**Hand-over note: autonomous lift cart with a screen mast**

The customer rents out warehouse robots by the season. Their carts meet a new crew every few weeks, so they get bumped, leaned on and stepped on. They want an indoor cart that finds its own way, backs under a loaded rack, lifts it, takes it to a picker and shows the order. They would take 200 a year.

**Work**
- Carry 300 kg and lift it 60 mm in 5 s or less. The load's centre may be 0.5 m above the lifting surface and 50 mm off its middle.
- Their racks have a flat underside 320 to 330 mm above the floor, 800 mm clear between the legs, and are 650 mm deep. Lifted, they must clear the floor by 20 mm.
- 1.5 m/s fully loaded, up ramps of 5 %. Stop within 1.2 m.
- Turn on the spot in a 1.3 m aisle.
- 8 h on a charge at 48 V. Pickers change the battery without tools. The existing docks press two contacts on the nose, 77 and 115 mm above the floor.

**People**
- Their software needs a 10-inch touch screen, its middle 1.0 to 1.3 m up.
- It must survive a 150 N shove at the top of the screen and a 100 kg person stepping on the deck.
- ISO 3691-4 applies. Dry halls, 5 to 40 °C, cardboard dust.

**Rental yard**
- At most 180 kg empty, because two share a 500 kg tail lift with the driver.
- A dented side or end panel comes off alone, with the cart standing on the floor.

**Money**
They will pay about €24,000. We need a unit cost under €14,000 and little tooling.

We have a general metalworking shop with a paint line. Suppliers nearby cast, forge, extrude, mould, print, spin, stamp, cut gears, heat-treat and build circuit boards.

## Design

## What the racks and aisles fix

I put the deck and the lowered plate at 295 mm. That leaves 25 mm under the lowest rack. Raised, the plate stands at 355 mm, so the highest rack clears the floor by 25 mm.

I calculate with the planned 140 kg empty, 440 kg loaded; at the 158 kg I estimate further on, the forces grow by 4 %. A 5 % ramp takes 440 × 9.81 × 0.05 = 216 N, and rolling at 2 % another 86 N. A stop at 1.5 m/s² takes 660 N.

| Choice | Taken | Rejected, at the brief's limits |
|---|---|---|
| Drive axle | In the middle: sweeps 2 × (√(370² + 220²) + 125) = 1.11 m | 300 mm toward the tail: 1.66 m, too wide for the aisle |
| Wheel loading | Rockers that share the weight | Springs: 660 N at a grip of 0.55 needs 1,200 N on the drive wheels, most of the 1,370 N of the empty cart |
| Lift | Four cranks, one motor | Scissor with 500 mm arms, 80 mm high when closed: 3.2 kN / tan 9.2° = 19.8 kN. Four screw jacks need four drives or a belt round all of them |
| Covers | Bent and rolled sheet | Moulded shells: large moulds for 200 carts a year |

## Six supports on a worn floor

Two drive wheels stand between four castors. Each drive wheel shares a 12 mm swing arm with a rear castor. The pivot is 160 mm behind the wheel and 205 mm ahead of the castor. The body therefore rests on the front castors and the pivots. With the load centred, the drive wheels take about 40 % of the weight, the front castors 31 % and the rear castors 29 %. With the pivot midway, at 180 mm, the drive wheels would get only 35 %. The lift's servo drive stands just ahead of the pivots' axle. The arm rocks 2.5° each way; the foot of a 5 % ramp uses 2.0°.

The wheels are 130 mm, so they fit under the 146.5 mm hood. A 400 W servo motor with a 12:1 gearbox gives 14 N m rated and 43 N m peak at each wheel. Two wheels push 2 × 14 / 0.065 = 431 N steadily against the 302 N needed, and 1,323 N at peak against 660 N. At 3,000 rpm the cart does 250 rpm × π × 0.13 m = 1.7 m/s. The outer of the two 6005 bearings stands within 1 mm of the tread's middle, so the gearbox carries hardly any wheel load.

## Sixty millimetres from half a turn

A 30 mm crank gives the stroke in half a turn. At both ends it is at dead centre, so the load asks no torque there. In between, the motor's brake holds it. Load and table weigh about 3.2 kN, so the cranks need 3.2 kN × 0.030 m = 96 N m together.

A 200 W motor, a 200:1 gearbox and a 15:30 chain give about 200 N m. At 3,000 rpm the cranks turn 7.5 rpm, which is 4 s a stroke. The drive's 9 A limit holds the gearbox to 0.96 × 200 × 0.88 = 169 N m, under its 190 N m peak.

A second chain times the front shaft. With the load off-centre both ways and the cart braking, the worst crank carries about 1.5 kN, 56 mm outside its bearing. That is 84 N m and 55 MPa of bending in the 25 mm shaft. Cam followers run in slots of two yokes under the plate, and four 20 mm posts in ball bushes take the braking loads. An apron closes the gap under the raised plate.

## Skin for a rental yard

Four skirts meet at x = ±327 mm, and each comes off alone. M4 hexagon bolts under the base plate are reached from the side with a 7 mm spanner, and M3 screws go in from above. The battery door is held to its hinge by two M3 screws, with lock nuts inside that are in reach when it stands open. At nose and tail, contact edges stand 20 mm proud and take the first knock. Ten pillars and six posts carry the deck.

In steel, the upper floor, deck and lift plate would weigh about 29 kg more, and would take my piece-by-piece estimate of 158 kg over the limit. They are aluminium.

## The mast as a lever

A 150 N shove acts 1.0 m above the mast's foot. Two 40 × 20 × 3 box uprights have about 5,500 mm³ together, so they see 27 MPa. The foot is bolted over the front bulkhead's flange, which two gussets support. The mast stands at the nose, outside the rack, with about 50 mm between rack and head.

## Pieces and processes

| Pieces | Material | Process, and what it asks |
|---|---|---|
| Base plate, rails, bulkheads | S235, 5 mm | Laser, bend, weld |
| Rail caps | S235 | Sawn; faced after welding, so all four bearing blocks lie in one plane |
| Swing arms | S235, 12 mm | Laser; pilot bored after welding |
| Hub housings, axles | C45 | Turned; each bearing seat in one chucking |
| Crank shafts, cranks | C45 | Ground bar with keyways; laser-cut plate, reamed and broached |
| Yokes | 42CrMo4, 12 mm | Laser; slots milled and induction-hardened for the rollers |
| Upper floor, deck, lift plate | 5052, 8, 3 and 6 mm | Laser |
| Skirts, bands | DC01, 1.5 mm | Laser; those at nose and tail rolled at both corners |
| Nose and tail inserts | PA12 | Printed from powder; no tool |
| Head shell, neck | ABS, 3 mm | Moulded, 1° draft; the only moulded shells |
| Treads | TPU | Moulded onto aluminium rims |

Motors, gearboxes, chains, bearings, castors, battery, scanners, screen and switchgear are bought.

## Power, wiring and stopping

The battery is 48 V, 30 Ah. Over 8 h its 1,440 Wh allow 180 W on average. It slides out through a side door after two knurled screws are undone by hand, 7.5 turns each. Two copper pads on the nose meet the dock and stay dead until a contactor closes.

Two safety scanners at opposite corners, two contact edges and two stop buttons go to a safety relay. The motors brake first; at standstill the torque is cut and the brakes close. From 1.5 m/s that takes 1.5² / (2 × 1.5) = 0.75 m plus reaction.

Cables run in three ducts under the crank shafts, rise through two grommets outside the lift's well and climb inside the mast.

## Building and opening it

1. Weld, face and coat the frame.
2. Fit the lift gearmotor. Slide each finished wheel drive onto the pivot axle from the side, then fit the castors.
3. Fit the electrics, crank shafts, chains and yokes.
4. Add hood, battery, door, side skirts and nose skirt.
5. Bolt on the upper floor with its sensors, wire it, then close the tail.
6. Fit mast, bands, deck and lift plate. Tighten the guide posts last, once all four stand in their bushes.
7. Close the mast and fit the head.

## Check against the brief

| Target | Verdict |
|---|---|
| 300 kg, 60 mm, 5 s | Met: 4 s by calculation |
| Racks | Met: 25 mm below and 25 mm lift-off at worst; 55 mm to each leg |
| 1.5 m/s, 5 % ramp | Met: 1.7 m/s; 431 N against 302 N |
| Stop in 1.2 m | To be tested on the level; open down a ramp, where the grip falls short of 1.5 m/s² |
| 1.3 m aisle | Met: 1.11 m |
| 8 h | Not shown: steady loaded driving takes 86 N × 1.5 m/s = 129 W, and computer, router, screen and scanners up to 57 W, over 180 W before losses. The customer must tell us the share of driving; if the average is higher, the battery must grow |
| Battery without tools, 48 V dock | Met: pads at 77 and 115 mm |
| 10-inch screen, 1.0 to 1.3 m | Met: 10.1 inch, middle at 1.15 m |
| 150 N shove | To be tested: I estimate 24 MPa in the head's ABS, against a yield of 40 |
| 100 kg on the deck | To be tested |
| ISO 3691-4; climate and dust | To be tested |
| 180 kg | Met: planned at 140 kg, estimated at 158 kg |
| Panels off singly | Met for the four skirts, the four bands above them (four M3 screws each, from outside) and the battery door, which leaves its hinge on the cart. Welded to the hinge, it would come off only after the nose skirt, which hides the screws of the hinge's post |
| €14,000, little tooling | Not costed; served by sheet covers, printed inserts, one lift motor and springless arms. Quotes are needed, also for the moulds of head shell, neck and treads |

Trade-offs I accept, except the first, which stays open:
- A full stop asks a grip of about 0.49 from the drive wheels, 687 N on the 1,400 N they then carry, and more with the load toward the nose. Dust will lengthen it. With the pivots 180 mm behind the wheels it would ask 0.55. Each step closer costs steadiness toward the tail: at 160 mm the empty cart's 140 kg, 212 mm ahead of the pivots, balance a 100 kg person 280 mm behind them with 6 % to spare. That rests on planned weights and leaves little for a jolt: the cart must be weighed at its supports, and mass moved toward the nose if it falls short. Loaded stops on a dusty floor and down the ramp must show whether that is enough, and the scanners' fields must cover the longest stop measured. Down a 5 % ramp the sum already fails: 687 + 225 − 90 = 822 N asks a grip of at least 0.59, and I reckon with 0.55. Before release, the cart must drive slower and brake more gently down ramps, or the drive wheels must carry more.
- A 150 N shove bends the head back about 12 mm.
- A scanner can be changed only with the deck raised.
- Resetting a breaker means undoing two hatch screws.
- The long covers need their edges brushed, a step our shop has yet to set up. Until then every edge is deburred by hand before painting, because crews take hold of these panels.

design.py (build123d, millimetres) builds the pieces and their assembly, and ends with product, the parts list, where each made piece names the folder of its shop programs. Its other words: bodies: what moves as one, the first standing still; joins: how the copies of a body hold; joints: a tree, each at 0 in the pose drawn; stops: copies that meet at the end of a range; loops: pins that close a linkage; couples: gears, screws, belts and cables; rolls: how it runs on the floor; cables: drawn only; order: each copy with the way it comes from, and how far; show: about six seconds of the product at work; along: threaded on before the wire is fixed; carries: the load of its use; yearly: how many are made in a year; spec: the ratings, loads, sizes and flows of such a product; drives: what moves each axis; tools: tool points with their payload. Part 1 of 6:

FILE: design.py
"""Autonomous lift cart with a screen mast: two driven wheels, four castors and a 60 mm crank lift for 300 kg.

The nose and the mast are at -x, the battery door at -y, the origin on the floor under the drive axle.
"""
import functools
import math

from build123d import *


# ---------------------------------------------------------------- threads and stock
PITCH = {3: 0.5, 4: 0.7, 5: 0.8, 6: 1.0, 8: 1.25, 10: 1.5}  # ISO metric coarse
CLEAR = {3: 3.4, 4: 4.5, 5: 5.5, 6: 6.6, 8: 9, 10: 11}  # ISO 273 medium
KEY_AF = {3: 2.5, 4: 3, 5: 4, 6: 5, 8: 6, 10: 8}
CAP_HEAD = {3: 5.5, 4: 7, 5: 8.5, 6: 10, 8: 13, 10: 16}  # ISO 4762
BUTTON_HEAD = {3: 5.7, 4: 7.6, 5: 9.5, 6: 10.5}  # ISO 7380
WELD_NUT, WELD_NUT_COLLAR, WELD_NUT_HOLE = (14, 5.6), (10.4, 0.9), 10.5  # DIN 929 M8: across flats and height, centring collar, its H11 hole
HEX_HEAD = {4: (7, 2.8)}  # ISO 4017: across flats, height
LOCK_NUT = {3: (5.5, 2.4, 4), 4: (7, 3.2, 5)}  # ISO 10511: across flats, hexagon, height
WASHER = {4: (9, 4.3, 0.8), 6: (12, 6.4, 1.6), 10: (20, 10.5, 2)}  # ISO 7089
STUD_FLANGE = 1  # ISO 13918 weld studs
SKIN, GUARD_T, BRACKET_T, FRAME_T = 1.5, 2, 3, 5  # covers, guards, brackets, frame; each is bent to an inner radius of its thickness
EDGE_BREAK = 0.3  # brushed onto the cut edges of bent covers that a hand meets
NOTCH_R = 3  # where a notch opens into the edge of the base plate or the upper floor
WALL = 3  # plastic shells
GAP, COVER_HOLE = 0.3, 3.8  # at seams between covers; for their M3 screws

# ---------------------------------------------------------------- body
BODY_L, BODY_W, BODY_R = 950, 650, 105
NOSE, SIDE = BODY_L / 2, BODY_W / 2
CORNER_X, CORNER_Y = NOSE - BODY_R, SIDE - BODY_R
GROUND_CLEARANCE, HOOD_TOP, FLOOR_Z, BAND_TOP, DECK_TOP = 20, 146.5, 212, 290, 295
BASE_TOP, SKIRT_TOP = GROUND_CLEARANCE + FRAME_T, HOOD_TOP - SKIN
FLOOR_T = 8
FLOOR_TOP = FLOOR_Z + FLOOR_T

# ---------------------------------------------------------------- welded frame
BASE_INSET = 2.5
BULKHEAD_X, BULKHEAD_HALF, BULKHEAD_NECK, BULKHEAD_SHOULDER, FLANGE_X = 322, 316, 138, 141, 372
BULKHEAD_WINDOW, WING_WINDOWS = (55, 76, 84, 64), [(220, 58, 100, 44), (220, 119, 100, 26)]  # y, z, width, height
FLOOR_BOLT_X, FLOOR_BOLT_Y, MAST_BOLT_Y = 356, 120, 55
GUSSET_Y, GUSSET_FOOT, PILLAR_X, PILLAR_L = 130, 40, -286, 60  # they carry the mast's moment from the upper floor into the frame
RAIL_Y, RAIL_TOP = 127, 140
CAP_Y, CAP_W, CAP_T, CAP_STOCK = 114, 45, 10, 12  # faced in one set-up after welding
CAP_END = 24  # left as rolled at each bulkhead, so that cutter and collet nut stop short of it
BED_HALF = BULKHEAD_X - CAP_END
BED_Z = RAIL_TOP + CAP_T
RAIL_WINDOW_TOP, BATTERY_WINDOW_X, DRIVE_WINDOW_HALF, GEARMOTOR_WINDOW = 120, -82, 45, 90
RAIL_CABLE_WAY = (116, 104, 56, 36)  # x, z, length, height
DUCT_W, DUCT_H, DUCT_Z, DUCT_X, DUCT_WINDOW_H = 54, 32, 133, (160, 335), 57  # they lead the cables under the crank shafts, clear of both chains
DUCTS = [(1, -16), (-1, -16), (-1, 52)]  # end of the cart, y
SPLASH_X, SPLASH_Y, SPLASH_TOP = (305, 436), 147, 100  # between the rear castors and the switchgear

# ---------------------------------------------------------------- castors
CASTOR_X, REAR_CASTOR_X, CASTOR_Y, CASTOR_H = 392, 365, 220, 90
CASTOR_D, CASTOR_TREAD, CASTOR_FORK, CASTOR_TRAIL = 65, 20, 12, 24
CASTOR_PLATE, CASTOR_PLATE_T, CASTOR_BOLTS, CASTOR_ROOM = (85, 100), 6, (60, 80), 66
BRIDGE_INSIDE, BRIDGE_END, BRIDGE_TOP = 136, 434, CASTOR_H + FRAME_T  # over the front castors
SEAT, SEAT_T = (90, 104), 8  # over the rear castors

# ---------------------------------------------------------------- wheel drives
# Each swing arm is a rocker with a drive wheel ahead of its pivot and a rear castor behind it, so in pitch the body stands on the front castors and the pivot.
# Body (140 kg at x = -52) and 300 kg put 40 % of the weight on the drive wheels, 31 % on the front castors and 29 % on the rear ones.
# The front castors keep the floor with 300 kg up to 258 mm behind the plate's middle, with 106 kg on the tail, and up to 3.0 m/s2 with 300 kg 0.5 m over the raised plate.
WHEEL_D, WHEEL_W, WHEEL_CROWN, RIM_D, RIM_BORE = 130, 50, 1, 116, 102
AXLE_Z = WHEEL_D / 2
ARM_Y, ARM_T, ARM_HUB, ARM_TOP, ARM_TIP, ARM_WINDOW = 223, 12, 68, 122, 10, (258, 74, 84, 30)
ARM_BELLY = 31  # under the axles; it clears the base plate when the wheel drops
ARM_MID = ARM_Y + ARM_T / 2
ROCK = 2.5  # degrees each way, 7 mm at the wheel; the foot of a 5 % ramp takes 2.0, a 10 mm sill 2.2
STOP_XS, STOP_PAD, PAD_T = (-58, 280), (24, 16), 3  # a foot at each end of the arm lands on a rubber pad
WHEEL_BAY, HUB_BAY = (68, 240), (42, 218)  # half length and inner edge; the wheel comes off its pilot and drops out here
ARCH_INSIDE, ARCH_Y, ARCH_TOP, ARCH_NOTCH = 138, 238, 141, (6, 56, 106)  # the notch passes the door's latch
PIVOT_X, PIVOT_D, JOURNAL_D, JOURNAL_PLAY, JOURNAL_END, END_PLAY = 160, 35, 30, 0.04, 5, 0.2
BOSS_D, BOSS_L, BUSH_D, BUSH_L, BUSH_FLANGE, BUSH_WALL, SHIM_T = 46, 70, 34, 26, 42, 2, 1
JOURNAL_Y = ARM_MID - BOSS_L / 2 - BUSH_WALL
PIVOT_CLIP_Y = ARM_MID + BOSS_L / 2 + BUSH_WALL + END_PLAY + SHIM_T
SERVO, SERVO_PILOT, SERVO_PCD, SERVO_SHAFT, SERVO_SHAFT_L = 60, 50, 70, 14, 30  # 60 mm servo flange
STATOR_L, LIFT_STATOR_L, BRAKE_L, ENCODER_L, SERVO_FLANGE_T, ROTOR_D = 78, 54, 34, 20, 8, 30
MOTOR_PLUG, ENCODER_PLUG = (18, 24, 20), (14, 18, 14)
WHEEL_GEAR_L, WHEEL_GEAR_SHAFT_L, WHEEL_RATIO, ADAPTER_L = 75, 35, 12, 30
HUB_D, HUB_L, HUB_FLANGE, HUB_FLANGE_T, HUB_SPIGOT_L, HUB_THROAT = 60, 54, 84, 6, 6, 40
BEARING_BORE, BEARING_RACE, BEARING_D, BEARING_W, BEARING_Z = 25, 32, 47, 12, 2  # 6005
BEARING_SPAN, SPACER_D, SPACER_BORE = 36, 46.8, 42  # the outer bearing stands under the middle of the tread
SLEEVE_BORE, SLEEVE_D, SLEEVE_COLLAR, SLEEVE_COLLAR_L = 25.2, 31, 41.4, 4  # between the inner rings
SPACER_L = BEARING_SPAN - BEARING_W
BEARING_END = BEARING_Z + BEARING_SPAN + BEARING_W
AXLE_START, AXLE_KEYED, AXLE_RELIEF, AXLE_SHOULDER, AXLE_FLANGE_Z, AXLE_FLANGE_T = -4, 26, 20, 31, HUB_L + 1.5, 7
WHEEL_SEAT = AXLE_FLANGE_Z + AXLE_FLANGE_T
WHEEL_PILOT, WHEEL_PILOT_L, WHEEL_PCD, WHEEL_BOLTS, WHEEL_FACE = 30, 3, 45, 5, 70
CIRCLIP = {25: (23.9, 1.2, 3, 4.4), 30: (28.6, 1.5, 3.5, 5), 47: (49.5, 1.75, 4.4, 6.4)}  # DIN 471 and 472: groove, thickness, width, lug
PIVOT_HALF = PIVOT_CLIP_Y + CIRCLIP[JOURNAL_D][1] + JOURNAL_END

# ---------------------------------------------------------------- lift
STROKE = 60
THROW = STROKE / 2
CHAIN_PITCH, CHAIN_ROLLER, CHAIN_INSIDE, CHAIN_PLATE, CHAIN_H, TOOTH_W = 12.7, 8.51, 7.75, 1.7, (11.8, 10.4), 7.2  # ISO 606 08B-1
TIMING_TEETH, TIMING_LINKS, TIMING_Y = 24, 88, -74  # tensioned in the slots of the front pillow blocks
GUARD_INSIDE, GUARD_FLOOR, GUARD_FLANGE, SHIELD_TOP = 26, 120, 24, 246  # a trough under the timing chain, and a wall between it and the computer
WHEEL_TEETH, PINION_TEETH, DRIVE_LINKS, DRIVE_Y, DRIVE_CENTRES = 30, 15, 42, 42, 120
SPROCKET_L, SPROCKET_HUB, PINION_HUB = 30, 56, 45
SHAFT_X = (TIMING_LINKS - TIMING_TEETH) * CHAIN_PITCH / 4
BLOCK_H, BLOCK_L, BLOCK_W, BLOCK_BOLTS, BLOCK_FOOT, BLOCK_TOP, BLOCK_BODY = 36.5, 140, 38, 105, 15, 71, 27  # UCP205
INSERT_D, INSERT_RING, INSERT_W, INSERT_L, INSERT_SHORT, INSERT_GRUB = 52, 33.7, 17, 34.1, 14.3, 16
SHAFT_D, SHAFT_Z, SHAFT_HALF = 25, BED_Z + BLOCK_H, 162
KEY_W, KEY_H, KEY_DEPTH, KEYWAY_TOP, CRANK_KEY_L, SPROCKET_KEY_L = 8, 7, 4, 15.8, 20, 32  # DIN 6885
CRANK_T, CRANK_HUB, CRANK_EYE = 16, 48, 30
HUB_MID = SPROCKET_L / 2 - TOOTH_W / 2
CRANK_KEYS = [side * (SHAFT_HALF - CRANK_KEY_L / 2 - 2) for side in (-1, 1)]
SPROCKET_KEYS = [TIMING_Y + HUB_MID, DRIVE_Y - HUB_MID]
ROLLER_D, ROLLER_W, ROLLER_STUD, ROLLER_PITCH, ROLLER_PLAY = 32, 14, 12, 1.5, 0.3  # cam follower KR32
ROLLER_STUD_L, ROLLER_THREAD, ROLLER_NUT = 25, 14, (18, 6)
LIFT_GEAR_D, LIFT_GEAR_L, LIFT_PILOT, LIFT_SHAFT, LIFT_SHAFT_L, LIFT_RATIO = 80, 125, 60, 20, 50, 200
LIFT_KEY, LIFT_KEYWAY_TOP = 6, 12.8  # DIN 6885
GEARMOTOR_Y, GEARMOTOR_Z = 20, 82
GEARMOTOR_X = SHAFT_X + math.sqrt(DRIVE_CENTRES ** 2 - (SHAFT_Z - GEARMOTOR_Z) ** 2)
MOUNT_W, MOUNT_T, MOUNT_FOOT, MOUNT_BOLT_X, MOUNT_BOLT_YS, MOUNT_SLOT = 100, 6, 70, 36, (41, 59), (13, 7)  # the screws stand beside the chain
PLATE_L, PLATE_W, PLATE_CORNER, PLATE_T, PLATE_MAT, PLATE_GAP = 670, 390, 28, 6, 4, 5
PLATE_Z = DECK_TOP - PLATE_MAT - PLATE_T
YOKE_Y, YOKE_T, YOKE_BEAM, YOKE_BELLY, YOKE_BELLY_HALF = 170, 12, 44, 68, 50
YOKE_FOOT_HALF, YOKE_FOOT_H, YOKE_NECK_HALF, YOKE_SLOT = 62, 58, 28, 2 * THROW + 8
TIE_X, TIE_H, TIE_SCREW_Y, TIE_BOLT_DROPS = 256, 45, 151, (22, 35)
POST_X, POST_D, POST_L = 300, 20, 165  # ground shafting, h6
GUIDE_D, GUIDE_L, GUIDE_FLANGE, GUIDE_FLANGE_T, GUIDE_PCD, GUIDE_SINK = 32, 42, 54, 8, 43, 5.1  # linear bush LMF20
GUIDE_TOP = FLOOR_TOP + GUIDE_FLANGE_T
APRON_T, APRON_H, APRON_INSET = 2, 56, 1  # it still stands in the deck's well at full stroke
DOWN_STOP_D, DOWN_STOP_BORE = 30, 21
PLATE_BOLTS = [(x, side * YOKE_Y) for x in (-POST_X, 0, POST_X) for side in (-1, 1)]
PLATE_SCREWS = [(end * TIE_X, side * y) for end in (-1, 1) for side in (-1, 1) for y in (TIE_SCREW_Y, YOKE_Y)]
PLATE_BOLT_SINK, PLATE_SCREW_SINK, PLATE_PLUG = 16, 9, (318, -117)
SENSOR_XS, SENSOR_Y, SENSOR, SENSOR_L, SENSOR_BOLT_Y = (0, SHAFT_X - YOKE_FOOT_HALF + 7), 180, 18, 40, (18, 32)

# ---------------------------------------------------------------- battery and electrics
BATTERY_X, BATTERY_W, BATTERY_L, BATTERY_H, BATTERY_END, RUNNER_H = -200, 224, 488, 85, 210, 4
BATTERY_LEAD_IN, RUNNER_LEAD_IN = 4, (12, 3)
HANDLE_W, HANDLE_OUT, BUFFER = 110, 31, (20, 15)  # the door's hard buffer is squeezed 0.5 mm by the handle, so the door won't latch over a pack that isn't home
TRAY_T, TRAY_LIP, TRAY_FRONT, TRAY_TONGUE, TRAY_PLAY = 2, 30, -307, 120, 1
HOLD_DOWN, HOLD_DOWN_PLAY = 16, 0.5  # the tray's back is folded over the pack, and keeps jolts off the plug
TRAY_RAMP, TRAY_FLARE, TRAY_RELIEF = (16, 12), (24, 12), (3, 8)  # length and angle of the ramp, and of the lips' mouths
TRAY_SCREWS = [(side * 55, y) for side in (-1, 1) for y in (-240, 170)]
BATTERY_FOOT, BATTERY_FOOT_BOLTS, BATTERY_FOOT_BOLT_Z = (180, 26, 27), 100, 17  # an angle on the pack's front: width, height, reach
LOCK_PITCH, LOCK_OUT, LOCK_HOLE, LOCK_TRAY_HOLE = 150, 17, 9.5, 8  # two captive M6 screws clamp that foot to the base plate, and find their threads only with the plug home
LOCK_FERRULE, LOCK_BORE, LOCK_KNOB, LOCK_THREAD, LOCK_LIFT = (14, 8), 7, (18, 10), 8, 7.5
PLUG_Z, PLUG_W, PLUG_H, PLUG_BOLTS, PLUG_DEPTH, PLUG_FLANGE = 48, 50, 22, 70, 18, 7
EAR_T, EAR = 2, 6  # mounting ears of the bought boxes: thickness, and case to screw
DRIVE_BOX, DRIVE_SOCKETS, DRIVES_AT = (118, 32, 62), (4, 2), [(-62, 0), (62, 0), (122, -15)]  # left, right, lift; the base plate takes their heat
COMPUTE_L, COMPUTE_EDGE, COMPUTE_BOLT_X, COMPUTE_BOLT_Y = 250, 142, 114, -44
COMPUTER_BOX, COMPUTER_SOCKETS, COMPUTER_AT = (170, 105, 56), (7, 1), (-20, 2)
ROUTER_BOX, ROUTER_SOCKETS, ROUTER_AT = (56, 60, 26), (3, 1), (76, 86)
IMU_BOX, IMU_SOCKETS, IMU_AT = (36, 30, 16), (1, 1), (100, 0)
BOARD_L, BOARD_W, BOARD_T, BOARD_BOLTS, BOARD_AT, BOARD_RISE = 130, 84, 1.6, (120, 74), (-36, 98), 10
BOARD_STANDOFF_D = 4.2
BOARD_PLUGS = {"supply": (-44, 32), "nose lights": (-26, 32), "tail lights": (-6, 32), "fan": (12, 32), "charge": (28, 32), "display": (46, 32),
               "computer": (-42, -32), "lift down": (-14, -32), "lift up": (14, -32), "drives": (42, -32)}
DIN_W, DIN_H, DIN_T, DIN_Z = 35, 7.5, 1, 76  # EN 60715 top-hat rail, on each bulkhead and on the breaker plate; the terminals face the skirts
DIN_LS, DIN_HOLES = (244, 274, 86), ((-112, 0, 112), (-112, 0, 112), (-25, 25))  # nose, tail, breakers
BREAKER_X, BREAKER_Y, BREAKER_PLATE_TOP = -121, 228, 98  # the breakers stand beside the battery's plug, behind the hatch in the right skirt
MODULE_L, MODULE_H, MODULE_STEP, TERMINAL_X, TERMINAL_PITCH, SOCKET_DEPTH = 88, 72, 52, 34, 9, 6
# Each module's width, and its place along its rail
NOSE_MODULES = {"Converter 12 V-1": (28, -77), "Converter 24 V-1": (28, -49), "Charge contactor-1": (36, 1), "Minus block-1": (18, 82)}
TAIL_MODULES = {"Drive minus block-1": (27, -121.5), "Drive contactor-1": (36, -90), "Precharge resistor-1": (18, -63), "Drive contactor-2": (36, -36), "Safety relay-1": (72, 18),
                "Brake supply-1": (54, 81), "Drive fuse block-1": (27, 121.5)}
BREAKER_MODULES = {"Circuit breaker-1": (18, -33), "Charge breaker-1": (18, -15), "Control breaker-1": (18, 3), "Plus block-1": (27, 29)}
CHARGE_W, CHARGE_H, CHARGE_Z, CHARGE_T, CHARGE_FLANGE = 96, 74, 96, 20, (130, 82)
CHARGE_STUDS, CHARGE_STUD_L, CHARGE_STUD_HOLE = (114, 50), 25, 5.5
CONTACT_W, CONTACT_H, CONTACT_T, CONTACT_R, CONTACT_PITCH, CONTACT_BOLTS = 72, 18, 14, 3, 38, 56
LUG_WINDOW, LUG_T, LUG_REACH, LUG_H, LUG_SPRING = (40, 12), 1.7, 11, 18, (11, 5.3, 1.2)  # the lug lies on the copper, under a DIN 6796 washer

# ---------------------------------------------------------------- hood
SKIRT_SEAM_X = 327  # the four skirts come off one by one, and butt here
END_RIM_W, SIDE_RIM_W, SIDE_SHELF = 32, 20, ((98, 217), 238)  # under the hood top
END_RIM_SCREWS, SIDE_RIM_SCREWS = [(451, 101), (451, 171), (429, 278), (342, 300)], [(112, 248), (112, 272), (203, 248)]
SKIRT_TAB, SKIRT_TAB_Y, END_TAB_X, SIDE_TAB_XS = (24, 25), 308, 352, ((90, 300), (-290, 90, 300))  # left, right; a 7 mm spanner reaches their bolts from the side, on the floor
HATCH_X, HATCH, HATCH_R, HATCH_LAP, HATCH_OPENING, HATCH_SCREWS = -136, (100, 62), 5, 8, (68, 48), 84  # in the right skirt, over the three breakers
SKIRT_NOTCH, SKIRT_NOTCH_ANGLE = (4, 8), 3.3
DOOR_X0, DOOR_X1, DOOR_Z0, DOOR_Z1, DOOR_GAP, DOOR_SWING = -321, -77, 27, 125.5, 1, 133.5
DOOR_FLANGE, DOOR_POST, DOOR_POST_Y, DOOR_POST_BOLTS = 12, (27, 18), -304, 46
HINGE_X, HINGE_D, HINGE_PIN, HINGE_Z0, HINGE_L, HINGE_LEAF, HINGE_T = -324, 5, 2.5, 36, 70, 17, 1.2
HINGE_SCREW_X, HINGE_SCREW_ZS = -314, (62, 98)  # above the contact edge, which the open door rests on
LATCH_X, LATCH_Z, LATCH_W, LATCH_H, LATCH_CUT, LATCH_DEPTH, LATCH_REACH = -113, 74, 30, 82, (25, 64), 16, 42
CAM_W, CAM_T, CAM_WING = 16, 2, (6, 2)  # its wings draw the door shut over the last 2 mm
BUMPER_Z, BUMPER_H, BUMPER_OUT, BUMPER_END = 45, 24, 20, 335
BUMPER_SCREW_YS, BUMPER_SCREW_X, BUMPER_LEAD_Y = (-190, -70, 70, 190), 354, 125
LIGHT_Z, LIGHT_H, LIGHT_ANGLE = 116, 10, 85
LIGHT_BACK_R, STRIP_R, STRIP_T, STRIP_SLOT, LIGHT_LEG = 70, 76, 3, 8, 20  # the strip is stuck on a rib, and shines outward across its slot
LIGHT_STUDS, LIGHT_SLIDE, LIGHT_SLOT, STUD_L = [(461, 210), (360, 311)], 3, 4, 40
LIGHT_SPACER = SKIRT_TOP - GUARD_T - STUD_FLANGE - LIGHT_Z - LIGHT_H / 2
HOOD_POSTS = [(x, side * 206) for side in (-1, 1) for x in (-45, 120)]
BRIDGE_POST, HOOD_TAB = (-345, 195), 20
WAIST_X, WAIST_Y, WAIST_CUT, WAIST_TOP = 378, 222, 80, FLOOR_Z - 0.5
SWITCH_X, SWITCH_Z, SWITCH_W, SWITCH_H = -72, 170, 40, 37
SPEAKER_Z, SPEAKER_ASIDE, SPEAKER_BOX, SPEAKER_WINDOW, SPEAKER_BOLTS = 169, 3, (100, 40, 14), (86, 36), 94
FAN_Z, FAN, FAN_T, FAN_BOLTS, FAN_SLOTS, FILTER_T = 179, 50, 10, 40, (5, 6.5, 30, 4), 3  # it blows inward, so that air leaves by the wheel holes

# ---------------------------------------------------------------- upper body
FLOOR_INSET, WELL_X, WELL_Y = SKIN + 0.2, 271, 186
CABLE_WAY, CABLE_WAY_X, GROMMET_LIP, GROMMET_WALL = (70, 22), 360, (3, 2), 1.5  # outside the coaming
DRIVER_HOLES = (8, 12)  # over the screws of the tail skirt and of the gearbox bracket
WAY_NOTCH = (CABLE_WAY[1] + 10, CABLE_WAY[0] + 12)  # where the bulkhead's flange and the mast's foot pass a grommet
BAND_SEAM_X, BAND_FLANGE, BAND_SCREW_PITCH, BAND_SCREW_ZS = 285, 14, 15, (229, 259)
NOTCHES, NOTCH_PITCH, NOTCH_W, NOTCH_DEPTH = 44, 16.7, 4.5, 5
SEAM_BRACKET, BRACKET_FOOT, BRACKET_BOLT_BACK, BRACKET_BOLTS = (36, 50), 28, 19, 18
CAMERA_BRACKET, CAMERA, CAMERA_L, CAMERA_BOLTS, LENS_L = (34, 46), 30, 24, 20, 6
SIDE_CAMERA_Z, SIDE_LENS, WIDE_CAMERA_Y, WIDE_CAMERA_Z, WIDE_LENS = 249, 15, 121, 253, 21
CAMERA_BACK = 0.5 + LENS_L + CAMERA_L
LIDAR_X, LIDAR_Y, LIDAR_D, LIDAR_BOTTOM, LIDAR_CAP, LIDAR_WINDOW, LIDAR_TOP, LIDAR_RING = -390, -241, 72, 169, 5, 24, 282, 3
LIDAR_BRACKET, LIDAR_BOLT_Z, LIDAR_BOLTS = (56, 50), 255, 36
POCKET_W, POCKET_BACK_W, POCKET_TOP, POCKET_R, POCKET_DEPTH, POCKET_TILT = 143, 113, 283, 14, 28, 18
DEPTH_CAMERA, DEPTH_CAMERA_Z, DEVICE_BOLTS = (90, 25, 25), 260, 45
STOP_Y, STOP_Z, CUP_D, CUP_DEPTH = -113, 255, 52, 29
STOP_HOLE, STOP_THREAD, STOP_COLLAR, STOP_HEAD, STOP_RISE, STOP_TRAVEL = 22.3, 22, 29.5, 40, 39, 5  # 22 mm panel button
STOP_BRACKET, STOP_BRACKET_H, STOP_BRACKET_CUT, STOP_BOLT_YS = (-39, 18), 55, (5, 14), (-30, 4)  # steel, behind the cup; across from the button
INSERT_FACE, INSERT_SPAN, INSERT_TOP = -(NOSE - SKIN), (-162, 98), BAND_TOP
INSERT_FEET, INSERT_FOOT_T = [(-460, -153), (-460, 89)], 5
DISPLAY_BOX, DISPLAY_WINDOW, DISPLAY_Y, BUTTON_YS, RESET_D = (76, 48, 12), (68, 40), -10, (46, 74), 16  # reset and brake release; on the tail
DECK_T, DECK_MAT, DECK_INSET, DECK_MAT_INSET = 3, 2, 1.5, 3
DECK_POSTS = [(x, side * 248) for x in (-335, 0, 335) for side in (-1, 1)]
DECK_PROPS = [(x, side * y) for x, y in ((-456, 186), (-414, 296), (414, 296), (456, 186), (440, 60)) for side in (-1, 1)]  # they bear a person's weight
COAMING_OUT = PLATE_GAP + 1  # the deck stands on it round the well, and it keeps the cables from the lift's apron

# ---------------------------------------------------------------- mast and head
MAST_X, MAST_DEPTH, MAST_W, MAST_T = -415, 58, 200, 2
MAST_TOP, REAR_SHELL_TOP = 1000, 964  # the neck parts from the rear collar at MAST_TOP
MAST_SCREW_PITCH, MAST_SCREW_ZS = 17, [z + step for z in (360, 650, 940) for step in (0, 50)]
CHANNEL_W, CHANNEL_DEPTH = 110, 10
GREY_W, GREY_Z, GREY_R, READER_Z, READER_WINDOW = 148, 743, 18, 798, (86, 20)
GREY_STUDS = [(side * 62, z) for side in (-1, 1) for z in (765, 972)]
UPRIGHT, UPRIGHT_WALL, UPRIGHT_R, UPRIGHT_TOP = (40, 20), 3, 4.5, MAST_TOP - FRAME_T
UPRIGHT_Y = MAST_W / 2 - MAST_T - UPRIGHT[1] / 2
FOOT_X, FOOT_W, FOOT_T, FOOT_BOLT_X, FOOT_NOTCH = (-439, -345), 196, 8, -414, (12, 104)
PANEL_SPACER = 23
SPINE_PLATE_Z, SPINE_PLATE_FACE = (750, 985), MAST_T + STUD_FLANGE + PANEL_SPACER - MAST_DEPTH / 2
SPINE_CAP, SPINE_CAP_X, HEAD_CABLE_WAY = (36, 195), -3, (22, 44)
NECK_FRONT = [(MAST_TOP, -MAST_DEPTH / 2), (1010, -56), (1130, -72)]  # height, and the chin's place from the mast's middle
NECK_GATE = (21, 64)  # under the neck's floor, in the free room between the spine cap and the collar
HEAD_DRAFT = 1
HEAD_X, HEAD_Z, HEAD_TILT, HEAD_W, HEAD_H, HEAD_R, BEZEL_T, BEZEL_ROUND = -489, 1044, 20, 276, 200, 14, 5, 3
HEAD_DEPTH, HEAD_FLAT, HEAD_SWEEPS, HEAD_ROUND = 68, (50, 80), (64, 312), 10  # the back: depth, flat up the face, radii below and above it, edge
HEAD_SCREWS, HEAD_SCREW_DEPTH, THUMB_HEAD = (28, 165), 21, (8, 7)
HEAD_BRACKET_Y, HEAD_BRACKET_W, HEAD_BOLT_X, HEAD_BOLT_PITCH, HEAD_BOLT_UP = 50, 36, -7, 18, 65
RIB_H, RIB_T, RIB_DRAFT, RIB_ROOT, RIB_BOSS = 12, 1.8, 0.5, 0.75, 8.4  # inside the back: three ribs over each bracket, and a boss for each of its screws
OVER_RIBS = 6  # the antennas' leads pass over the ribs and the screws' heads
HEAD_WINDOW, HEAD_WINDOW_UP, ANTENNA, ANTENNA_Y = (44, 26), 30, (50, 16, 1.5), 98
GLASS_W, GLASS_H, GLASS_R, GLASS_T, GLASS_UP, GLASS_LAP, SCREEN_DEPTH = 258, 160, 7, 2, 112, 6, 26
GASKET_T, GASKET_FITTED, VESA = 1.5, 1, 75  # VESA 75
CRADLE_FLANGE, CRADLE_WINDOW = 20, (62, 110)

LOW = (Align.CENTER, Align.CENTER, Align.MIN)
HIGH = (Align.CENTER, Align.CENTER, Align.MAX)
X, Y, Z = Vector(1, 0, 0), Vector(0, 1, 0), Vector(0, 0, 1)
SIDES = (-1, 1)  # left and right, or nose and tail


# ================================================================ features that many pieces share
def facing(origin, z, x=None):
    """A place whose z axis points along z."""
    return Location(Plane(origin, x_dir=x, z_dir=z))


def grid(dx, dy, x=0, y=0):
    return [(x + a * dx / 2, y + b * dy / 2) for a in SIDES for b in SIDES]


def ring_of(count, pcd, start=45):
    return [Rot(0, 0, start + k * 360 / count) * Pos(pcd / 2, 0, 0) for k in range(count)]


def outline(inset=0.0):
    """The body in plan."""
    with BuildSketch() as plan:
        RectangleRounded(BODY_L - 2 * inset, BODY_W - 2 * inset, BODY_R - inset)
    return plan.sketch


def sheet_section(middle, thickness, radius=None):
    """The section of a bent sheet, from the corners of its middle line."""
    with BuildSketch() as section:
        with BuildLine():
            FilletPolyline(*middle, radius=(radius or thickness) + thickness / 2)
        trace(line_width=thickness)
    return section.sketch


def square_corners(sketch):
    """Where two edges of an outline meet at an angle."""
    rim = sketch.face().outer_wire().order_edges()
    corners = [edge @ 1 for edge, following in zip(rim, [*rim[1:], rim[0]]) if (edge % 1).get_angle(following % 0) > 45]
    return [vertex for vertex in sketch.vertices() if any((Vector(vertex) - corner).length < 0.01 for corner in corners)]


def cut_edges(sheet, thickness):
    """Where the cut meets the two faces of a sheet, but for its screw holes."""
    faces_at = {}
    for face in sheet.faces():
        for edge in face.edges():
            faces_at.setdefault(edge, []).append(face)
    sharp = [edge for edge, faces in faces_at.items() if faces[0].normal_at(edge @ 0.5).get_angle(faces[-1].normal_at(edge @ 0.5)) > 45]
    return [edge for edge in sharp if abs(edge.length - thickness) > 0.02 and not (edge.is_closed and edge.length < math.pi * CLEAR[8])]


def turned(*corners):
    """Half the section of a round piece, from its (diameter, z) corners."""
    with BuildSketch(Plane.XZ) as section:
        with BuildLine():
            Polyline(*[(d / 2, z) for d, z in corners], close=True)
        make_face()
    return section.sketch


@functools.cache
def blind_thread(d, depth):
    """A tapped hole from z = 0 down, with the drill's run-on and point."""
    core, drilled = d - PITCH[d], depth + 3 * PITCH[d]
    with BuildPart() as hole:
        revolve(turned((0, 0), (d, 0), (d, -depth), (core, -depth), (core, -drilled), (0, -drilled - 0.3 * core)), Axis.Z)
    return hole.part


def tapped(d, at, depth, way=-Z):
    """The thread of a bought piece, for its entry in the product."""
    return {"male": False, "d": d, "pitch": PITCH[d], "from": list(Vector(at)), "to": list(Vector(at) + way * depth)}


def angle_section(height, foot, t):
    """An angle on z = 0 in the plane XZ: its leg's outer face is x = 0, its foot runs to +x."""
    return Plane.XZ * sheet_section([(t / 2, height), (t / 2, t / 2), (foot, t / 2)], t)


# ================================================================ standard parts
@functools.cache
def make_cap_screw(d, length):
    with BuildPart() as screw:
        head = CAP_HEAD[d]
        revolve(turned((0, -length), (0.78 * d, -length), (d, 0.11 * d - length), (d, 0), (head, 0), (head, 0.9 * d), (0.9 * head, d), (0, d)), Axis.Z)
        with BuildSketch(Plane.XY.offset(d)):
            RegularPolygon(KEY_AF[d] / 2, 6, major_radius=False)
        extrude(amount=-0.55 * d, mode=Mode.SUBTRACT)
    return screw.part


@functools.cache
def make_button_screw(d, length):
    with BuildPart() as screw:
        head, high = BUTTON_HEAD[d], 0.55 * d
        revolve(turned((0, -length), (0.78 * d, -length), (d, 0.11 * d - length), (d, 0), (head, 0), (head, 0.15 * high), (0.85 * head, 0.55 * high), (0.5 * head, high), (0, high)), Axis.Z)
        with BuildSketch(Plane.XY.offset(high)):
            RegularPolygon(0.32 * d, 6, major_radius=False)
        extrude(amount=-0.6 * high, mode=Mode.SUBTRACT)
    return screw.part


@functools.cache
def make_hex_bolt(d, length):
    flats, high = HEX_HEAD[d]
    with BuildPart() as bolt:
        revolve(turned((0, -length), (0.78 * d, -length), (d, 0.11 * d - length), (d, 0), (0, 0)), Axis.Z)
        with BuildSketch():
            RegularPolygon(flats / 2, 6, major_radius=False)
        extrude(amount=high)
    return bolt.part


def make_thumb_screw(d, length):
    """Its knurl is not drawn"""
    head, high = THUMB_HEAD
    with BuildPart() as screw:
        revolve(turned((0, -length), (0.78 * d, -length), (d, 0.11 * d - length), (d, 0), (head, 0), (head, high - 1), (head - 2, high), (0, high)), Axis.Z)
    return screw.part


@functools.cache
def make_weld_stud(d, length):
    with BuildPart() as stud:
        Cylinder((d + 1.5) / 2, STUD_FLANGE, align=HIGH)
        Cylinder(d / 2, length, align=HIGH)
    return stud.part


@functools.cache
def make_set_screw(d, length):
    with BuildPart() as screw:
        revolve(turned((0, -length), (0.8 * d, -length), (d, 0.1 * d - length), (d, 0), (0, 0)), Axis.Z)
        with BuildSketch():
            RegularPolygon(d / 4, 6, major_radius=False)
        extrude(amount=-0.55 * d, mode=Mode.SUBTRACT)
    return screw.part


@functools.cache
def make_ring(outer, bore, length):
    """Washers, spacers and bearing rings, from z = 0 up."""
    with BuildPart() as ring:
        with BuildSketch():
            Circle(outer / 2)
            Circle(bore / 2, mode=Mode.SUBTRACT)
        extrude(amount=length)
    return ring.part


@functools.cache
def make_lock_nut(d):
    flats, hexagon, high = LOCK_NUT[d]
    with BuildPart() as nut:
        with BuildSketch():
            RegularPolygon(flats / 2, 6, major_radius=False)
        extrude(amount=hexagon)
        Cylinder(0.46 * flats, high, align=LOW)
        Hole(d / 2)
    return nut.part


@functools.cache
def make_nut(d, flats, high):
    with BuildPart() as nut:
        with BuildSketch():
            RegularPolygon(flats / 2, 6, major_radius=False)
        extrude(amount=high)
        Hole(d / 2)
    return nut.part


@functools.cache
def make_weld_nut():
    """Its collar is below z = 0; its three projections are drawn melted down."""
    with BuildPart() as nut:
        add(make_nut(8, *WELD_NUT))
        Cylinder(WELD_NUT_COLLAR[0] / 2, WELD_NUT_COLLAR[1], align=HIGH)
        Hole(8 / 2)
    return nut.part


@functools.cache
def make_standoff(length, stud, d=4, flats=7):
    """Its stud is below z = 0."""
    with BuildPart() as standoff:
        with BuildSketch():
            RegularPolygon(flats / 2, 6, major_radius=False)
        extrude(amount=length)
        Cylinder(d / 2, stud, align=HIGH)
        with Locations((0, 0, length)):
            Hole(d / 2, 2.5 * d)
    return standoff.part


@functools.cache
def make_key(length):
    with BuildPart() as key:
        with BuildSketch():
            SlotOverall(length, KEY_W)
        extrude(amount=KEY_H)
    return key.part


@functools.cache
def make_shaft_circlip(d):
    groove, t, width, lug = CIRCLIP[d]
    with BuildPart() as ring:
        with BuildSketch():
            with Locations((0, 0.2 * width)):
                Circle(groove / 2 + 0.8 * width)
            with Locations((0, -groove / 2)):
                Rectangle(3 * lug, 2 * lug)
            Circle(groove / 2 + lug, mode=Mode.INTERSECT)
            Circle(groove / 2, mode=Mode.SUBTRACT)
            Rectangle(lug, groove, align=(Align.CENTER, Align.MAX), mode=Mode.SUBTRACT)
            with Locations(*[(side * lug, -groove / 2 - 0.3 * lug) for side in SIDES]):
                Circle(1, mode=Mode.SUBTRACT)
        extrude(amount=t)
    return ring.part


def make_bore_circlip():
    groove, t, width, lug = CIRCLIP[BEARING_D]
    with BuildPart() as ring:
        with BuildSketch():
            Circle(groove / 2)
            with Locations((0, -0.2 * width)):
                Circle(groove / 2 - 0.8 * width, mode=Mode.SUBTRACT)
            with Locations((0, -groove / 2)):
                Rectangle(3 * lug, 2 * lug)
            Circle(groove / 2, mode=Mode.INTERSECT)
            Rectangle(lug + 1, groove, align=(Align.CENTER, Align.MAX), mode=Mode.SUBTRACT)
            with Locations(*[(side * lug, 0.6 * lug - groove / 2) for side in SIDES]):
                Circle(1.25, mode=Mode.SUBTRACT)
        extrude(amount=t)
    return ring.part


# ================================================================ frame
def ear_screws(box, place):
    return [place * Pos(side * (box[0] / 2 + EAR), 0) for side in SIDES]


def in_plan(places):
    return [(place.position.X, place.position.Y) for place in places]


MOUNT_BOLTS = [(GEARMOTOR_X + side * MOUNT_BOLT_X, GEARMOTOR_Y + y) for side in SIDES for y in MOUNT_BOLT_YS]
BATTERY_TRAY_SCREWS = [(BATTERY_X + x, y) for x, y in TRAY_SCREWS]
BATTERY_FRONT = BATTERY_END - BATTERY_L
TRAY_LOCKS = [(side * LOCK_PITCH / 2, BATTERY_FRONT - LOCK_OUT) for side in SIDES]
BATTERY_LOCKS = [(BATTERY_X + x, y) for x, y in TRAY_LOCKS]
TRAY_HALF = BATTERY_W / 2 + TRAY_PLAY + TRAY_T
SERVO_DRIVES = [Pos(x, y, BASE_TOP) * Rot(0, 0, 90) for x, y in DRIVES_AT]
DRIVE_SCREWS = in_plan(screw for place in SERVO_DRIVES for screw in ear_screws(DRIVE_BOX, place))
CASTORS = [Rot(0, 0, turn) * Pos(x, side * CASTOR_Y, 0) for turn, x in ((0, REAR_CASTOR_X), (180, CASTOR_X)) for side in SIDES]
SKIRT_TABS = [(end * END_TAB_X, side * SKIRT_TAB_Y) for end in SIDES for side in SIDES] + [(x, side * SKIRT_TAB_Y) for side, xs in zip(SIDES, SIDE_TAB_XS) for x in xs]
DOOR_POST_ZS = [HINGE_Z0 + HINGE_L / 2 + side * DOOR_POST_BOLTS / 2 for side in SIDES]


def make_base_plate():
    with BuildPart() as plate:
        with BuildSketch() as plan:
            add(outline(BASE_INSET))
            with Locations(*in_plan(CASTORS)):
                Circle(CASTOR_ROOM, mode=Mode.SUBTRACT)
            with GridLocations(0, BODY_W, 1, 2):  # open at the edge, so that each drive slides in
                for half, inner in (WHEEL_BAY, HUB_BAY):
                    RectangleRounded(2 * half, 2 * (SIDE - inner), 8, mode=Mode.SUBTRACT)
            with Locations((BATTERY_X, TRAY_FRONT + 2)):  # the battery tray's ramp lies in it
                RectangleRounded(2 * TRAY_HALF, 2 * TRAY_RAMP[0], 2, align=(Align.CENTER, Align.MAX), mode=Mode.SUBTRACT)
            fillet(square_corners(plan), NOTCH_R)
        extrude(amount=FRAME_T)
        for d, places in ((4, HOOD_POSTS + BATTERY_TRAY_SCREWS + DRIVE_SCREWS), (6, MOUNT_BOLTS + BATTERY_LOCKS), (CLEAR[4], SKIRT_TABS)):
            with Locations(*places):
                Hole(d / 2)
    return plate.part


def make_rail():
    """A lengthwise web. Battery, wheel drive, pivot axle and lift gearmotor pass through it."""
    with BuildPart() as rail:
        with BuildSketch():
            with Locations((0, BASE_TOP)):
                Rectangle(2 * BULKHEAD_X, RAIL_TOP - BASE_TOP, align=(Align.CENTER, Align.MIN))
            with Locations((BATTERY_WINDOW_X, RAIL_WINDOW_TOP)):
                RectangleRounded(BULKHEAD_X, RAIL_TOP, 3, align=(Align.MAX, Align.MAX), mode=Mode.SUBTRACT)
            with Locations((0, RAIL_WINDOW_TOP)):
                RectangleRounded(2 * DRIVE_WINDOW_HALF, RAIL_TOP, 10, align=(Align.CENTER, Align.MAX), mode=Mode.SUBTRACT)
            with Locations((GEARMOTOR_X, GEARMOTOR_Z)):
                Circle(GEARMOTOR_WINDOW / 2, mode=Mode.SUBTRACT)
            with Locations((PIVOT_X, AXLE_Z)):
                Circle(PIVOT_D / 2 + 0.1, mode=Mode.SUBTRACT)
            with Locations(RAIL_CABLE_WAY[:2]):
                RectangleRounded(*RAIL_CABLE_WAY[2:], 12, mode=Mode.SUBTRACT)
        extrude(amount=FRAME_T)
    return rail.part


def make_rail_cap():
    with BuildPart() as cap:
        Box(2 * BULKHEAD_X, CAP_W, CAP_STOCK, align=LOW)
        with Locations((0, 0, CAP_T)):
            Box(2 * BED_HALF, CAP_W, CAP_STOCK - CAP_T, align=LOW, mode=Mode.SUBTRACT)
        with GridLocations(2 * SHAFT_X, 0, 2, 1):
            with GridLocations(BLOCK_BOLTS, 0, 2, 1):
                Hole(10 / 2)
        with GridLocations(2 * COMPUTE_BOLT_X, 0, 2, 1):
            Hole(4 / 2)
        with Locations((PILLAR_X, 0)):
            Hole(8 / 2)
    return cap.part


def make_cross_wall(half, end):
    """A bulkhead with its inner face on x = 0: a flange for the upper floor, windows for its ducts and holes for its mounting rail."""
    flange, (y, z, width, height) = FLOOR_Z - FRAME_T / 2, BULKHEAD_WINDOW
    with BuildPart() as wall:
        extrude(Plane.XZ * sheet_section([(FRAME_T / 2, BASE_TOP), (FRAME_T / 2, flange), (FLANGE_X - BULKHEAD_X, flange)], FRAME_T), half, both=True)
        with BuildSketch(Plane.YZ):
            with Locations((-y, z), (y, z)):
                RectangleRounded(width, height, 12)
            with Locations(*[(end * across, DUCT_Z) for at_end, across in DUCTS if at_end == end]):
                RectangleRounded(DUCT_W + 0.4, DUCT_WINDOW_H, 2 * GUARD_T, align=(Align.CENTER, Align.MIN))
            with Locations(*[(across, DIN_Z) for across in DIN_HOLES[end > 0]]):
                Circle(5 / 2)
        extrude(amount=FRAME_T, mode=Mode.SUBTRACT)
        with Locations(*[(FLOOR_BOLT_X - BULKHEAD_X, side * across, FLOOR_Z) for side in SIDES for across in (MAST_BOLT_Y, FLOOR_BOLT_Y)]):
            Hole(WELD_NUT_HOLE / 2, FRAME_T)
        with BuildSketch(Plane.XY.offset(FLOOR_Z)):
            with Locations((CABLE_WAY_X - WAY_NOTCH[0] / 2 - BULKHEAD_X, 0)):
                RectangleRounded(2 * WAY_NOTCH[0], WAY_NOTCH[1], 8, align=(Align.MIN, Align.CENTER))
        extrude(amount=-FRAME_T, mode=Mode.SUBTRACT)
    return wall.part


def make_bulkhead():
    """The front one. Its wings carry the castor bridges and the door."""
    with BuildPart() as wall:
        add(make_cross_wall(BULKHEAD_HALF, -1))
        with BuildSketch(Plane.YZ):
            with Locations(*[(side * (BULKHEAD_NECK + BULKHEAD_HALF / 2), BULKHEAD_SHOULDER) for side in SIDES]):
                RectangleRounded(BULKHEAD_HALF, FLOOR_Z, 8, align=(Align.CENTER, Align.MIN))
            for y, z, width, height in WING_WINDOWS:
                with Locations((-y, z), (y, z)):
                    RectangleRounded(width, height, 12)
            with Locations(*[(-DOOR_POST_Y, z) for z in DOOR_POST_ZS]):
                Circle(4 / 2)
        extrude(amount=BULKHEAD_X, both=True, mode=Mode.SUBTRACT)
    return wall.part


def make_tail_bulkhead():
    """It has no wings, for the swing arms pass it."""
    return make_cross_wall(BULKHEAD_NECK, 1)


def make_cable_duct():
    """A channel through a bulkhead; its underside is z = 0."""
    wall, floor = (DUCT_W - GUARD_T) / 2, GUARD_T / 2
    with BuildPart() as duct:
        extrude(Plane.YZ.offset(DUCT_X[0]) * sheet_section([(-wall, DUCT_H), (-wall, floor), (wall, floor), (wall, DUCT_H)], GUARD_T), DUCT_X[1] - DUCT_X[0], dir=X)
        chamfer(duct.edges().filter_by(Axis.Y).group_by(Axis.Z)[-1].group_by(Axis.X)[0], DUCT_H / 2)
    return duct.part


def make_splash_plate():
    with BuildPart() as plate:
        with BuildSketch() as flat:
            with Locations((SPLASH_X[0], BASE_TOP)):
                Rectangle(SPLASH_X[1] - SPLASH_X[0], SPLASH_TOP - BASE_TOP, align=(Align.MIN, Align.MIN))
            fillet(flat.vertices().group_by(Axis.Y)[-1], 10)
        extrude(amount=GUARD_T / 2, both=True)
    return plate.part


def make_breaker_plate():
    """It stands on the base plate and carries the breakers' rail."""
    with BuildPart() as plate:
        with BuildSketch() as flat:
            with Locations((0, BASE_TOP)):
                Rectangle(DIN_LS[2], BREAKER_PLATE_TOP - BASE_TOP, align=(Align.CENTER, Align.MIN))
            fillet(flat.vertices().group_by(Axis.Y)[-1], 6)
        extrude(amount=FRAME_T)
        with Locations(*[(x, DIN_Z) for x in DIN_HOLES[2]]):
            Hole(5 / 2)
    return plate.part


def make_gusset():
    """It stands on the base plate against the front bulkhead, and passes the bend under its flange."""
    face, top = -BULKHEAD_X - FRAME_T, FLOOR_Z - FRAME_T
    with BuildPart() as gusset:
        with BuildSketch():
            Polygon((face - GUSSET_FOOT, BASE_TOP), (face, BASE_TOP), (face, top - 6), (face - 6, top), (-FLANGE_X, top), (-FLANGE_X, RAIL_WINDOW_TOP), align=None)
        extrude(amount=FRAME_T / 2, both=True)
    return gusset.part


def make_castor_bridge():
    """It stands on the base plate round the swivel axis and butts on the bulkhead."""
    leg, top = (BRIDGE_INSIDE + FRAME_T) / 2, CASTOR_H - BASE_TOP + FRAME_T / 2
    start = BULKHEAD_X + FRAME_T
    with BuildPart() as bridge:
        extrude(Plane.YZ.offset(start - CASTOR_X) * sheet_section([(-leg, 0), (-leg, top), (leg, top), (leg, 0)], FRAME_T), BRIDGE_END - start, dir=X)
        with GridLocations(*CASTOR_BOLTS, 2, 2):
            Hole(WELD_NUT_HOLE / 2)
        with Locations((-BRIDGE_POST[0] - CASTOR_X, CASTOR_Y - BRIDGE_POST[1])):
            Hole(4 / 2)
    return bridge.part

def make_castor_plate():
    with BuildPart() as plate:
        with BuildSketch():
            RectangleRounded(*CASTOR_PLATE, 10)
        extrude(amount=-CASTOR_PLATE_T)
        with GridLocations(*CASTOR_BOLTS, 2, 2):
            Hole(CLEAR[8] / 2)
        revolve(turned((0, -6), (56, -6), (56, -12), (16, -12), (16, -18.1), (24, -18.1), (24, -20), (0, -20)), Axis.Z)  # upper race and king pin
    return plate.part


def make_castor_fork():
    axle = (-CASTOR_TRAIL, CASTOR_D / 2 - CASTOR_H)
    with BuildPart() as fork:
        revolve(turned((16.2, -12), (58, -12), (58, -22), (0, -22), (0, -20.2), (24.4, -20.2), (24.4, -18), (16.2, -18)), Axis.Z)  # lower race
        with BuildSketch(Plane.XZ):
            Polygon((-26, -21), (axle[0] - 11, axle[1]), (axle[0] + 9, axle[1] - 6), (22, -21), align=None)
            with Locations(axle):
                Circle(11)
        extrude(amount=CASTOR_FORK / 2 - 0.5, both=True)
    with BuildPart() as bored:
        add(fork.part)
        with Locations(facing((axle[0], 0, axle[1]), Y)):
            Hole(6.05)
    return bored.part


def make_castor_wheel():
    """Two treads on one axle."""
    inner, outer = CASTOR_FORK / 2, CASTOR_FORK / 2 + CASTOR_TREAD
    half = [(12, inner), (CASTOR_D - 4, inner), (CASTOR_D, inner + 2), (CASTOR_D, outer - 2), (CASTOR_D - 4, outer), (48, outer), (46, outer - 3), (0, outer - 3)]
    with BuildPart() as wheel:
        revolve(turned(*half, *[(d, -z) for d, z in half[::-1]]), Axis.Z)
    return wheel.part


# ================================================================ wheel drives; round pieces lie along z, with z = 0 at the arm's outer face
def arm_foot(end):
    """The two corners of a foot, which lies flat on its pad when the arm has rocked right over."""
    pad = BASE_TOP + PAD_T - AXLE_Z
    corners = [Vector(STOP_XS[end > 0] - PIVOT_X + side * STOP_PAD[0] / 2, pad).rotate(Axis.Z, end * ROCK) for side in SIDES]
    return [(PIVOT_X + corner.X, corner.Y) for corner in corners]


def make_swing_arm():
    """The wheel's axis is the origin; the tail lies on the castor seat."""
    hub, seat, seat_top = ARM_HUB / 2, REAR_CASTOR_X - SEAT[0] / 2, CASTOR_H + SEAT_T - AXLE_Z
    nose, tip, (x, z, length, height) = arm_foot(-1), REAR_CASTOR_X + CASTOR_BOLTS[0] / 2, ARM_WINDOW
    with BuildPart() as arm:
        with BuildSketch():
            Polygon(*nose, (-hub, -hub), (hub, -hub), (HUB_BAY[0], -ARM_BELLY), (PIVOT_X + hub, -ARM_BELLY), *arm_foot(1), (seat, CASTOR_H - AXLE_Z), (seat, seat_top),
                    (tip, seat_top), (tip, seat_top + ARM_TIP), (seat, ARM_TOP - AXLE_Z), (PIVOT_X, hub + ARM_T / 2), (-hub, hub), (nose[0][0], 0), align=None)
            with Locations((PIVOT_X, 0)):
                Circle(BOSS_D / 2 + 0.1, mode=Mode.SUBTRACT)
            with Locations((x, z - AXLE_Z)):
                SlotOverall(length, height, mode=Mode.SUBTRACT)
        extrude(amount=ARM_T)
        Hole(SERVO_PILOT / 2)  # H7: centres the gearbox and the hub housing
        with Locations(*ring_of(4, SERVO_PCD)):
            Hole(CLEAR[5] / 2)
    return arm.part


def make_pivot_boss():
    with BuildPart() as boss:
        Cylinder(BOSS_D / 2, BOSS_L)
        Hole(BUSH_D / 2)
        chamfer(boss.edges().filter_by(GeomType.CIRCLE), 0.5)
    return boss.part


def make_castor_seat():
    with BuildPart() as seat:
        with BuildSketch():
            RectangleRounded(*SEAT, 10)
        extrude(amount=SEAT_T)
        with GridLocations(*CASTOR_BOLTS, 2, 2):
            Hole(8 / 2)
    return seat.part


def make_stop_pad():
    with BuildPart() as pad:
        with BuildSketch():
            RectangleRounded(*STOP_PAD, 3)
        extrude(amount=PAD_T)
    return pad.part


def make_pivot_bush():
    with BuildPart() as bush:
        revolve(turned((JOURNAL_D, BUSH_WALL), (BUSH_FLANGE, BUSH_WALL), (BUSH_FLANGE, 0), (BUSH_D, 0), (BUSH_D, BUSH_WALL - BUSH_L), (JOURNAL_D, BUSH_WALL - BUSH_L)), Axis.Z)
    return bush.part


def make_pivot_axle():
    """It is welded through both rails, and carries a swing arm on each end."""
    d, (groove, t) = JOURNAL_D - JOURNAL_PLAY, CIRCLIP[JOURNAL_D][:2]
    slot = (PIVOT_CLIP_Y - 0.1, PIVOT_CLIP_Y + t)
    half = [(PIVOT_D, JOURNAL_Y), (d, JOURNAL_Y), (d, slot[0]), (groove, slot[0]), (groove, slot[1]), (d, slot[1]), (d, PIVOT_HALF - 1), (d - 2, PIVOT_HALF), (0, PIVOT_HALF)]
    with BuildPart() as axle:
        revolve(turned(*half, *[(across, -z) for across, z in half[::-1]]), Axis.Z)
    return axle.part


def make_bearing_spacer():
    """It stands between the outer rings."""
    return make_ring(SPACER_D, SPACER_BORE, SPACER_L)


def make_bearing_sleeve():
    """It stands between the inner rings, as long as the spacer, and takes the press force past the balls. Its collar centres it in the spacer until the axle is in."""
    end, collar = SPACER_L / 2, SLEEVE_COLLAR_L / 2
    half = [(SLEEVE_BORE, end - 0.5), (SLEEVE_BORE + 1, end), (SLEEVE_D, end), (SLEEVE_D, collar), (SLEEVE_COLLAR, collar)]
    with BuildPart() as sleeve:
        revolve(turned(*half, *[(d, -z) for d, z in half[::-1]]), Axis.Z)
    return sleeve.part


def make_hub_housing():
    groove, t = CIRCLIP[BEARING_D][:2]
    spigot, slot = SERVO_PILOT - 0.03, BEARING_END + t + 0.1
    with BuildPart() as housing:
        revolve(turned((HUB_THROAT, -HUB_SPIGOT_L), (spigot - 1, -HUB_SPIGOT_L), (spigot, 0.5 - HUB_SPIGOT_L), (spigot, 0), (HUB_FLANGE, 0), (HUB_FLANGE, HUB_FLANGE_T), (HUB_D, HUB_FLANGE_T),
                       (HUB_D, HUB_L - 0.5), (HUB_D - 1, HUB_L), (BEARING_D + 1, HUB_L), (BEARING_D, HUB_L - 0.5), (BEARING_D, slot), (groove, slot), (groove, BEARING_END), (BEARING_D, BEARING_END),
                       (BEARING_D, BEARING_Z), (HUB_THROAT, BEARING_Z)), Axis.Z)
        with Locations(*ring_of(4, SERVO_PCD)):
            Hole(CLEAR[5] / 2)
    return housing.part


def make_axle():
    groove, t = CIRCLIP[BEARING_BORE][:2]
    seat, pilot, slot, end = BEARING_BORE + 0.01, WHEEL_PILOT - 0.03, BEARING_Z - t - 0.1, WHEEL_SEAT + WHEEL_PILOT_L
    with BuildPart() as axle:
        revolve(turned((SERVO_SHAFT + 1, AXLE_START), (seat - 1, AXLE_START), (seat, AXLE_START + 0.5), (seat, slot), (groove, slot), (groove, BEARING_Z), (seat, BEARING_Z), (seat, BEARING_END),
                       (AXLE_SHOULDER, BEARING_END), (AXLE_SHOULDER, AXLE_FLANGE_Z), (HUB_D, AXLE_FLANGE_Z), (HUB_D, WHEEL_SEAT), (pilot, WHEEL_SEAT), (pilot, end - 0.5), (pilot - 1, end),
                       (AXLE_RELIEF, end), (AXLE_RELIEF, AXLE_KEYED), (SERVO_SHAFT, AXLE_KEYED), (SERVO_SHAFT, AXLE_START + 0.5)), Axis.Z)
        with Locations((0, 0, AXLE_START)):  # DIN 6885 keyway, 5 wide
            Box(SERVO_SHAFT / 2 + 2.3, 5, AXLE_KEYED - AXLE_START, align=(Align.MIN, Align.CENTER, Align.MIN), mode=Mode.SUBTRACT)
        with Locations(*ring_of(WHEEL_BOLTS, WHEEL_PCD, 0)):
            Hole(6 / 2)
    return axle.part


def make_rim():
    back, recess = WHEEL_FACE - WHEEL_W, WHEEL_SEAT + WHEEL_PILOT_L + 0.5
    with BuildPart() as rim:
        revolve(turned((RIM_BORE, back), (RIM_D, back), (RIM_D, WHEEL_FACE), (0, WHEEL_FACE),
                       (0, recess), (WHEEL_PILOT, recess), (WHEEL_PILOT, WHEEL_SEAT + 0.5), (WHEEL_PILOT + 1, WHEEL_SEAT), (RIM_BORE, WHEEL_SEAT)), Axis.Z)
        with Locations(*ring_of(WHEEL_BOLTS, WHEEL_PCD, 0)):
            Hole(CLEAR[6] / 2)
    return rim.part


def make_tread():
    with BuildPart() as tread:
        back, shoulder = WHEEL_FACE - WHEEL_W, WHEEL_D - WHEEL_CROWN
        with BuildSketch(Plane.XZ):
            with BuildLine():
                crown = ThreePointArc((shoulder / 2, back), (WHEEL_D / 2, WHEEL_FACE - WHEEL_W / 2), (shoulder / 2, WHEEL_FACE))
                Polyline(crown @ 1, (RIM_D / 2, WHEEL_FACE), (RIM_D / 2, back), crown @ 0)
            make_face()
        revolve(axis=Axis.Z)
        fillet(tread.edges().filter_by(GeomType.CIRCLE).filter_by(lambda edge: math.isclose(2 * edge.radius, shoulder)), 3)
    return tread.part


def servo_section():
    """The motor's square, with its corners scooped out for the flange screws."""
    with BuildSketch() as section:
        Rectangle(SERVO, SERVO)
        with GridLocations(SERVO, SERVO, 2, 2):
            RectangleRounded(21, 21, 5, mode=Mode.SUBTRACT)
    return section.sketch


def make_motor_stator(length):
    """The flange's face is z = 0."""
    with BuildPart() as stator:
        with BuildSketch():
            RectangleRounded(SERVO, SERVO, 5)
        extrude(amount=-SERVO_FLANGE_T)
        extrude(servo_section(), -length)
        Cylinder(SERVO_PILOT / 2, 3, align=LOW)
        with Locations((0, 0, -12)):
            Cylinder(ROTOR_D / 2 + 0.5, length - 20, align=HIGH, mode=Mode.SUBTRACT)
        Hole(SERVO_SHAFT / 2 + 0.02)
        with Locations(*ring_of(4, SERVO_PCD)):
            Hole(CLEAR[5] / 2)
    return stator.part


def make_motor_rotor(length):
    disc, end = -length - 8, -length - BRAKE_L - 5
    with BuildPart() as rotor:
        revolve(turned((0, SERVO_SHAFT_L), (SERVO_SHAFT - 1, SERVO_SHAFT_L), (SERVO_SHAFT, SERVO_SHAFT_L - 0.5), (SERVO_SHAFT, -12.1), (ROTOR_D, -12.1), (ROTOR_D, 8.1 - length), (SERVO_SHAFT, 8.1 - length),
                       (SERVO_SHAFT, disc), (44, disc), (44, disc - 4), (8, disc - 4), (8, end), (0, end)), Axis.Z)
        with Locations((0, 0, 16)):  # DIN 6885 key, 5 x 5
            Box(SERVO_SHAFT / 2 + 2, 5, 20, align=(Align.MIN, Align.CENTER, Align.CENTER))
    return rotor.part


def make_motor_brake():
    """Its face on the stator is z = 0; the plug for power and brake sits at +x."""
    with BuildPart() as brake:
        extrude(servo_section(), -BRAKE_L)
        with Locations((SERVO / 2, 0, MOTOR_PLUG[2] / 2 - BRAKE_L)):
            Box(*MOTOR_PLUG)
        revolve(turned((0, 0), (16, 0), (16, -7.8), (46, -7.8), (46, -12.2), (10, -12.2), (10, -BRAKE_L), (0, -BRAKE_L)), Axis.Z, mode=Mode.SUBTRACT)
    return brake.part


def make_motor_encoder():
    """Its face on the brake is z = 0."""
    with BuildPart() as encoder:
        extrude(servo_section(), -ENCODER_L)
        with Locations((SERVO / 2, 0, -ENCODER_L / 2)):
            Box(*ENCODER_PLUG)
        Cylinder(18, 7, align=HIGH, mode=Mode.SUBTRACT)
    return encoder.part
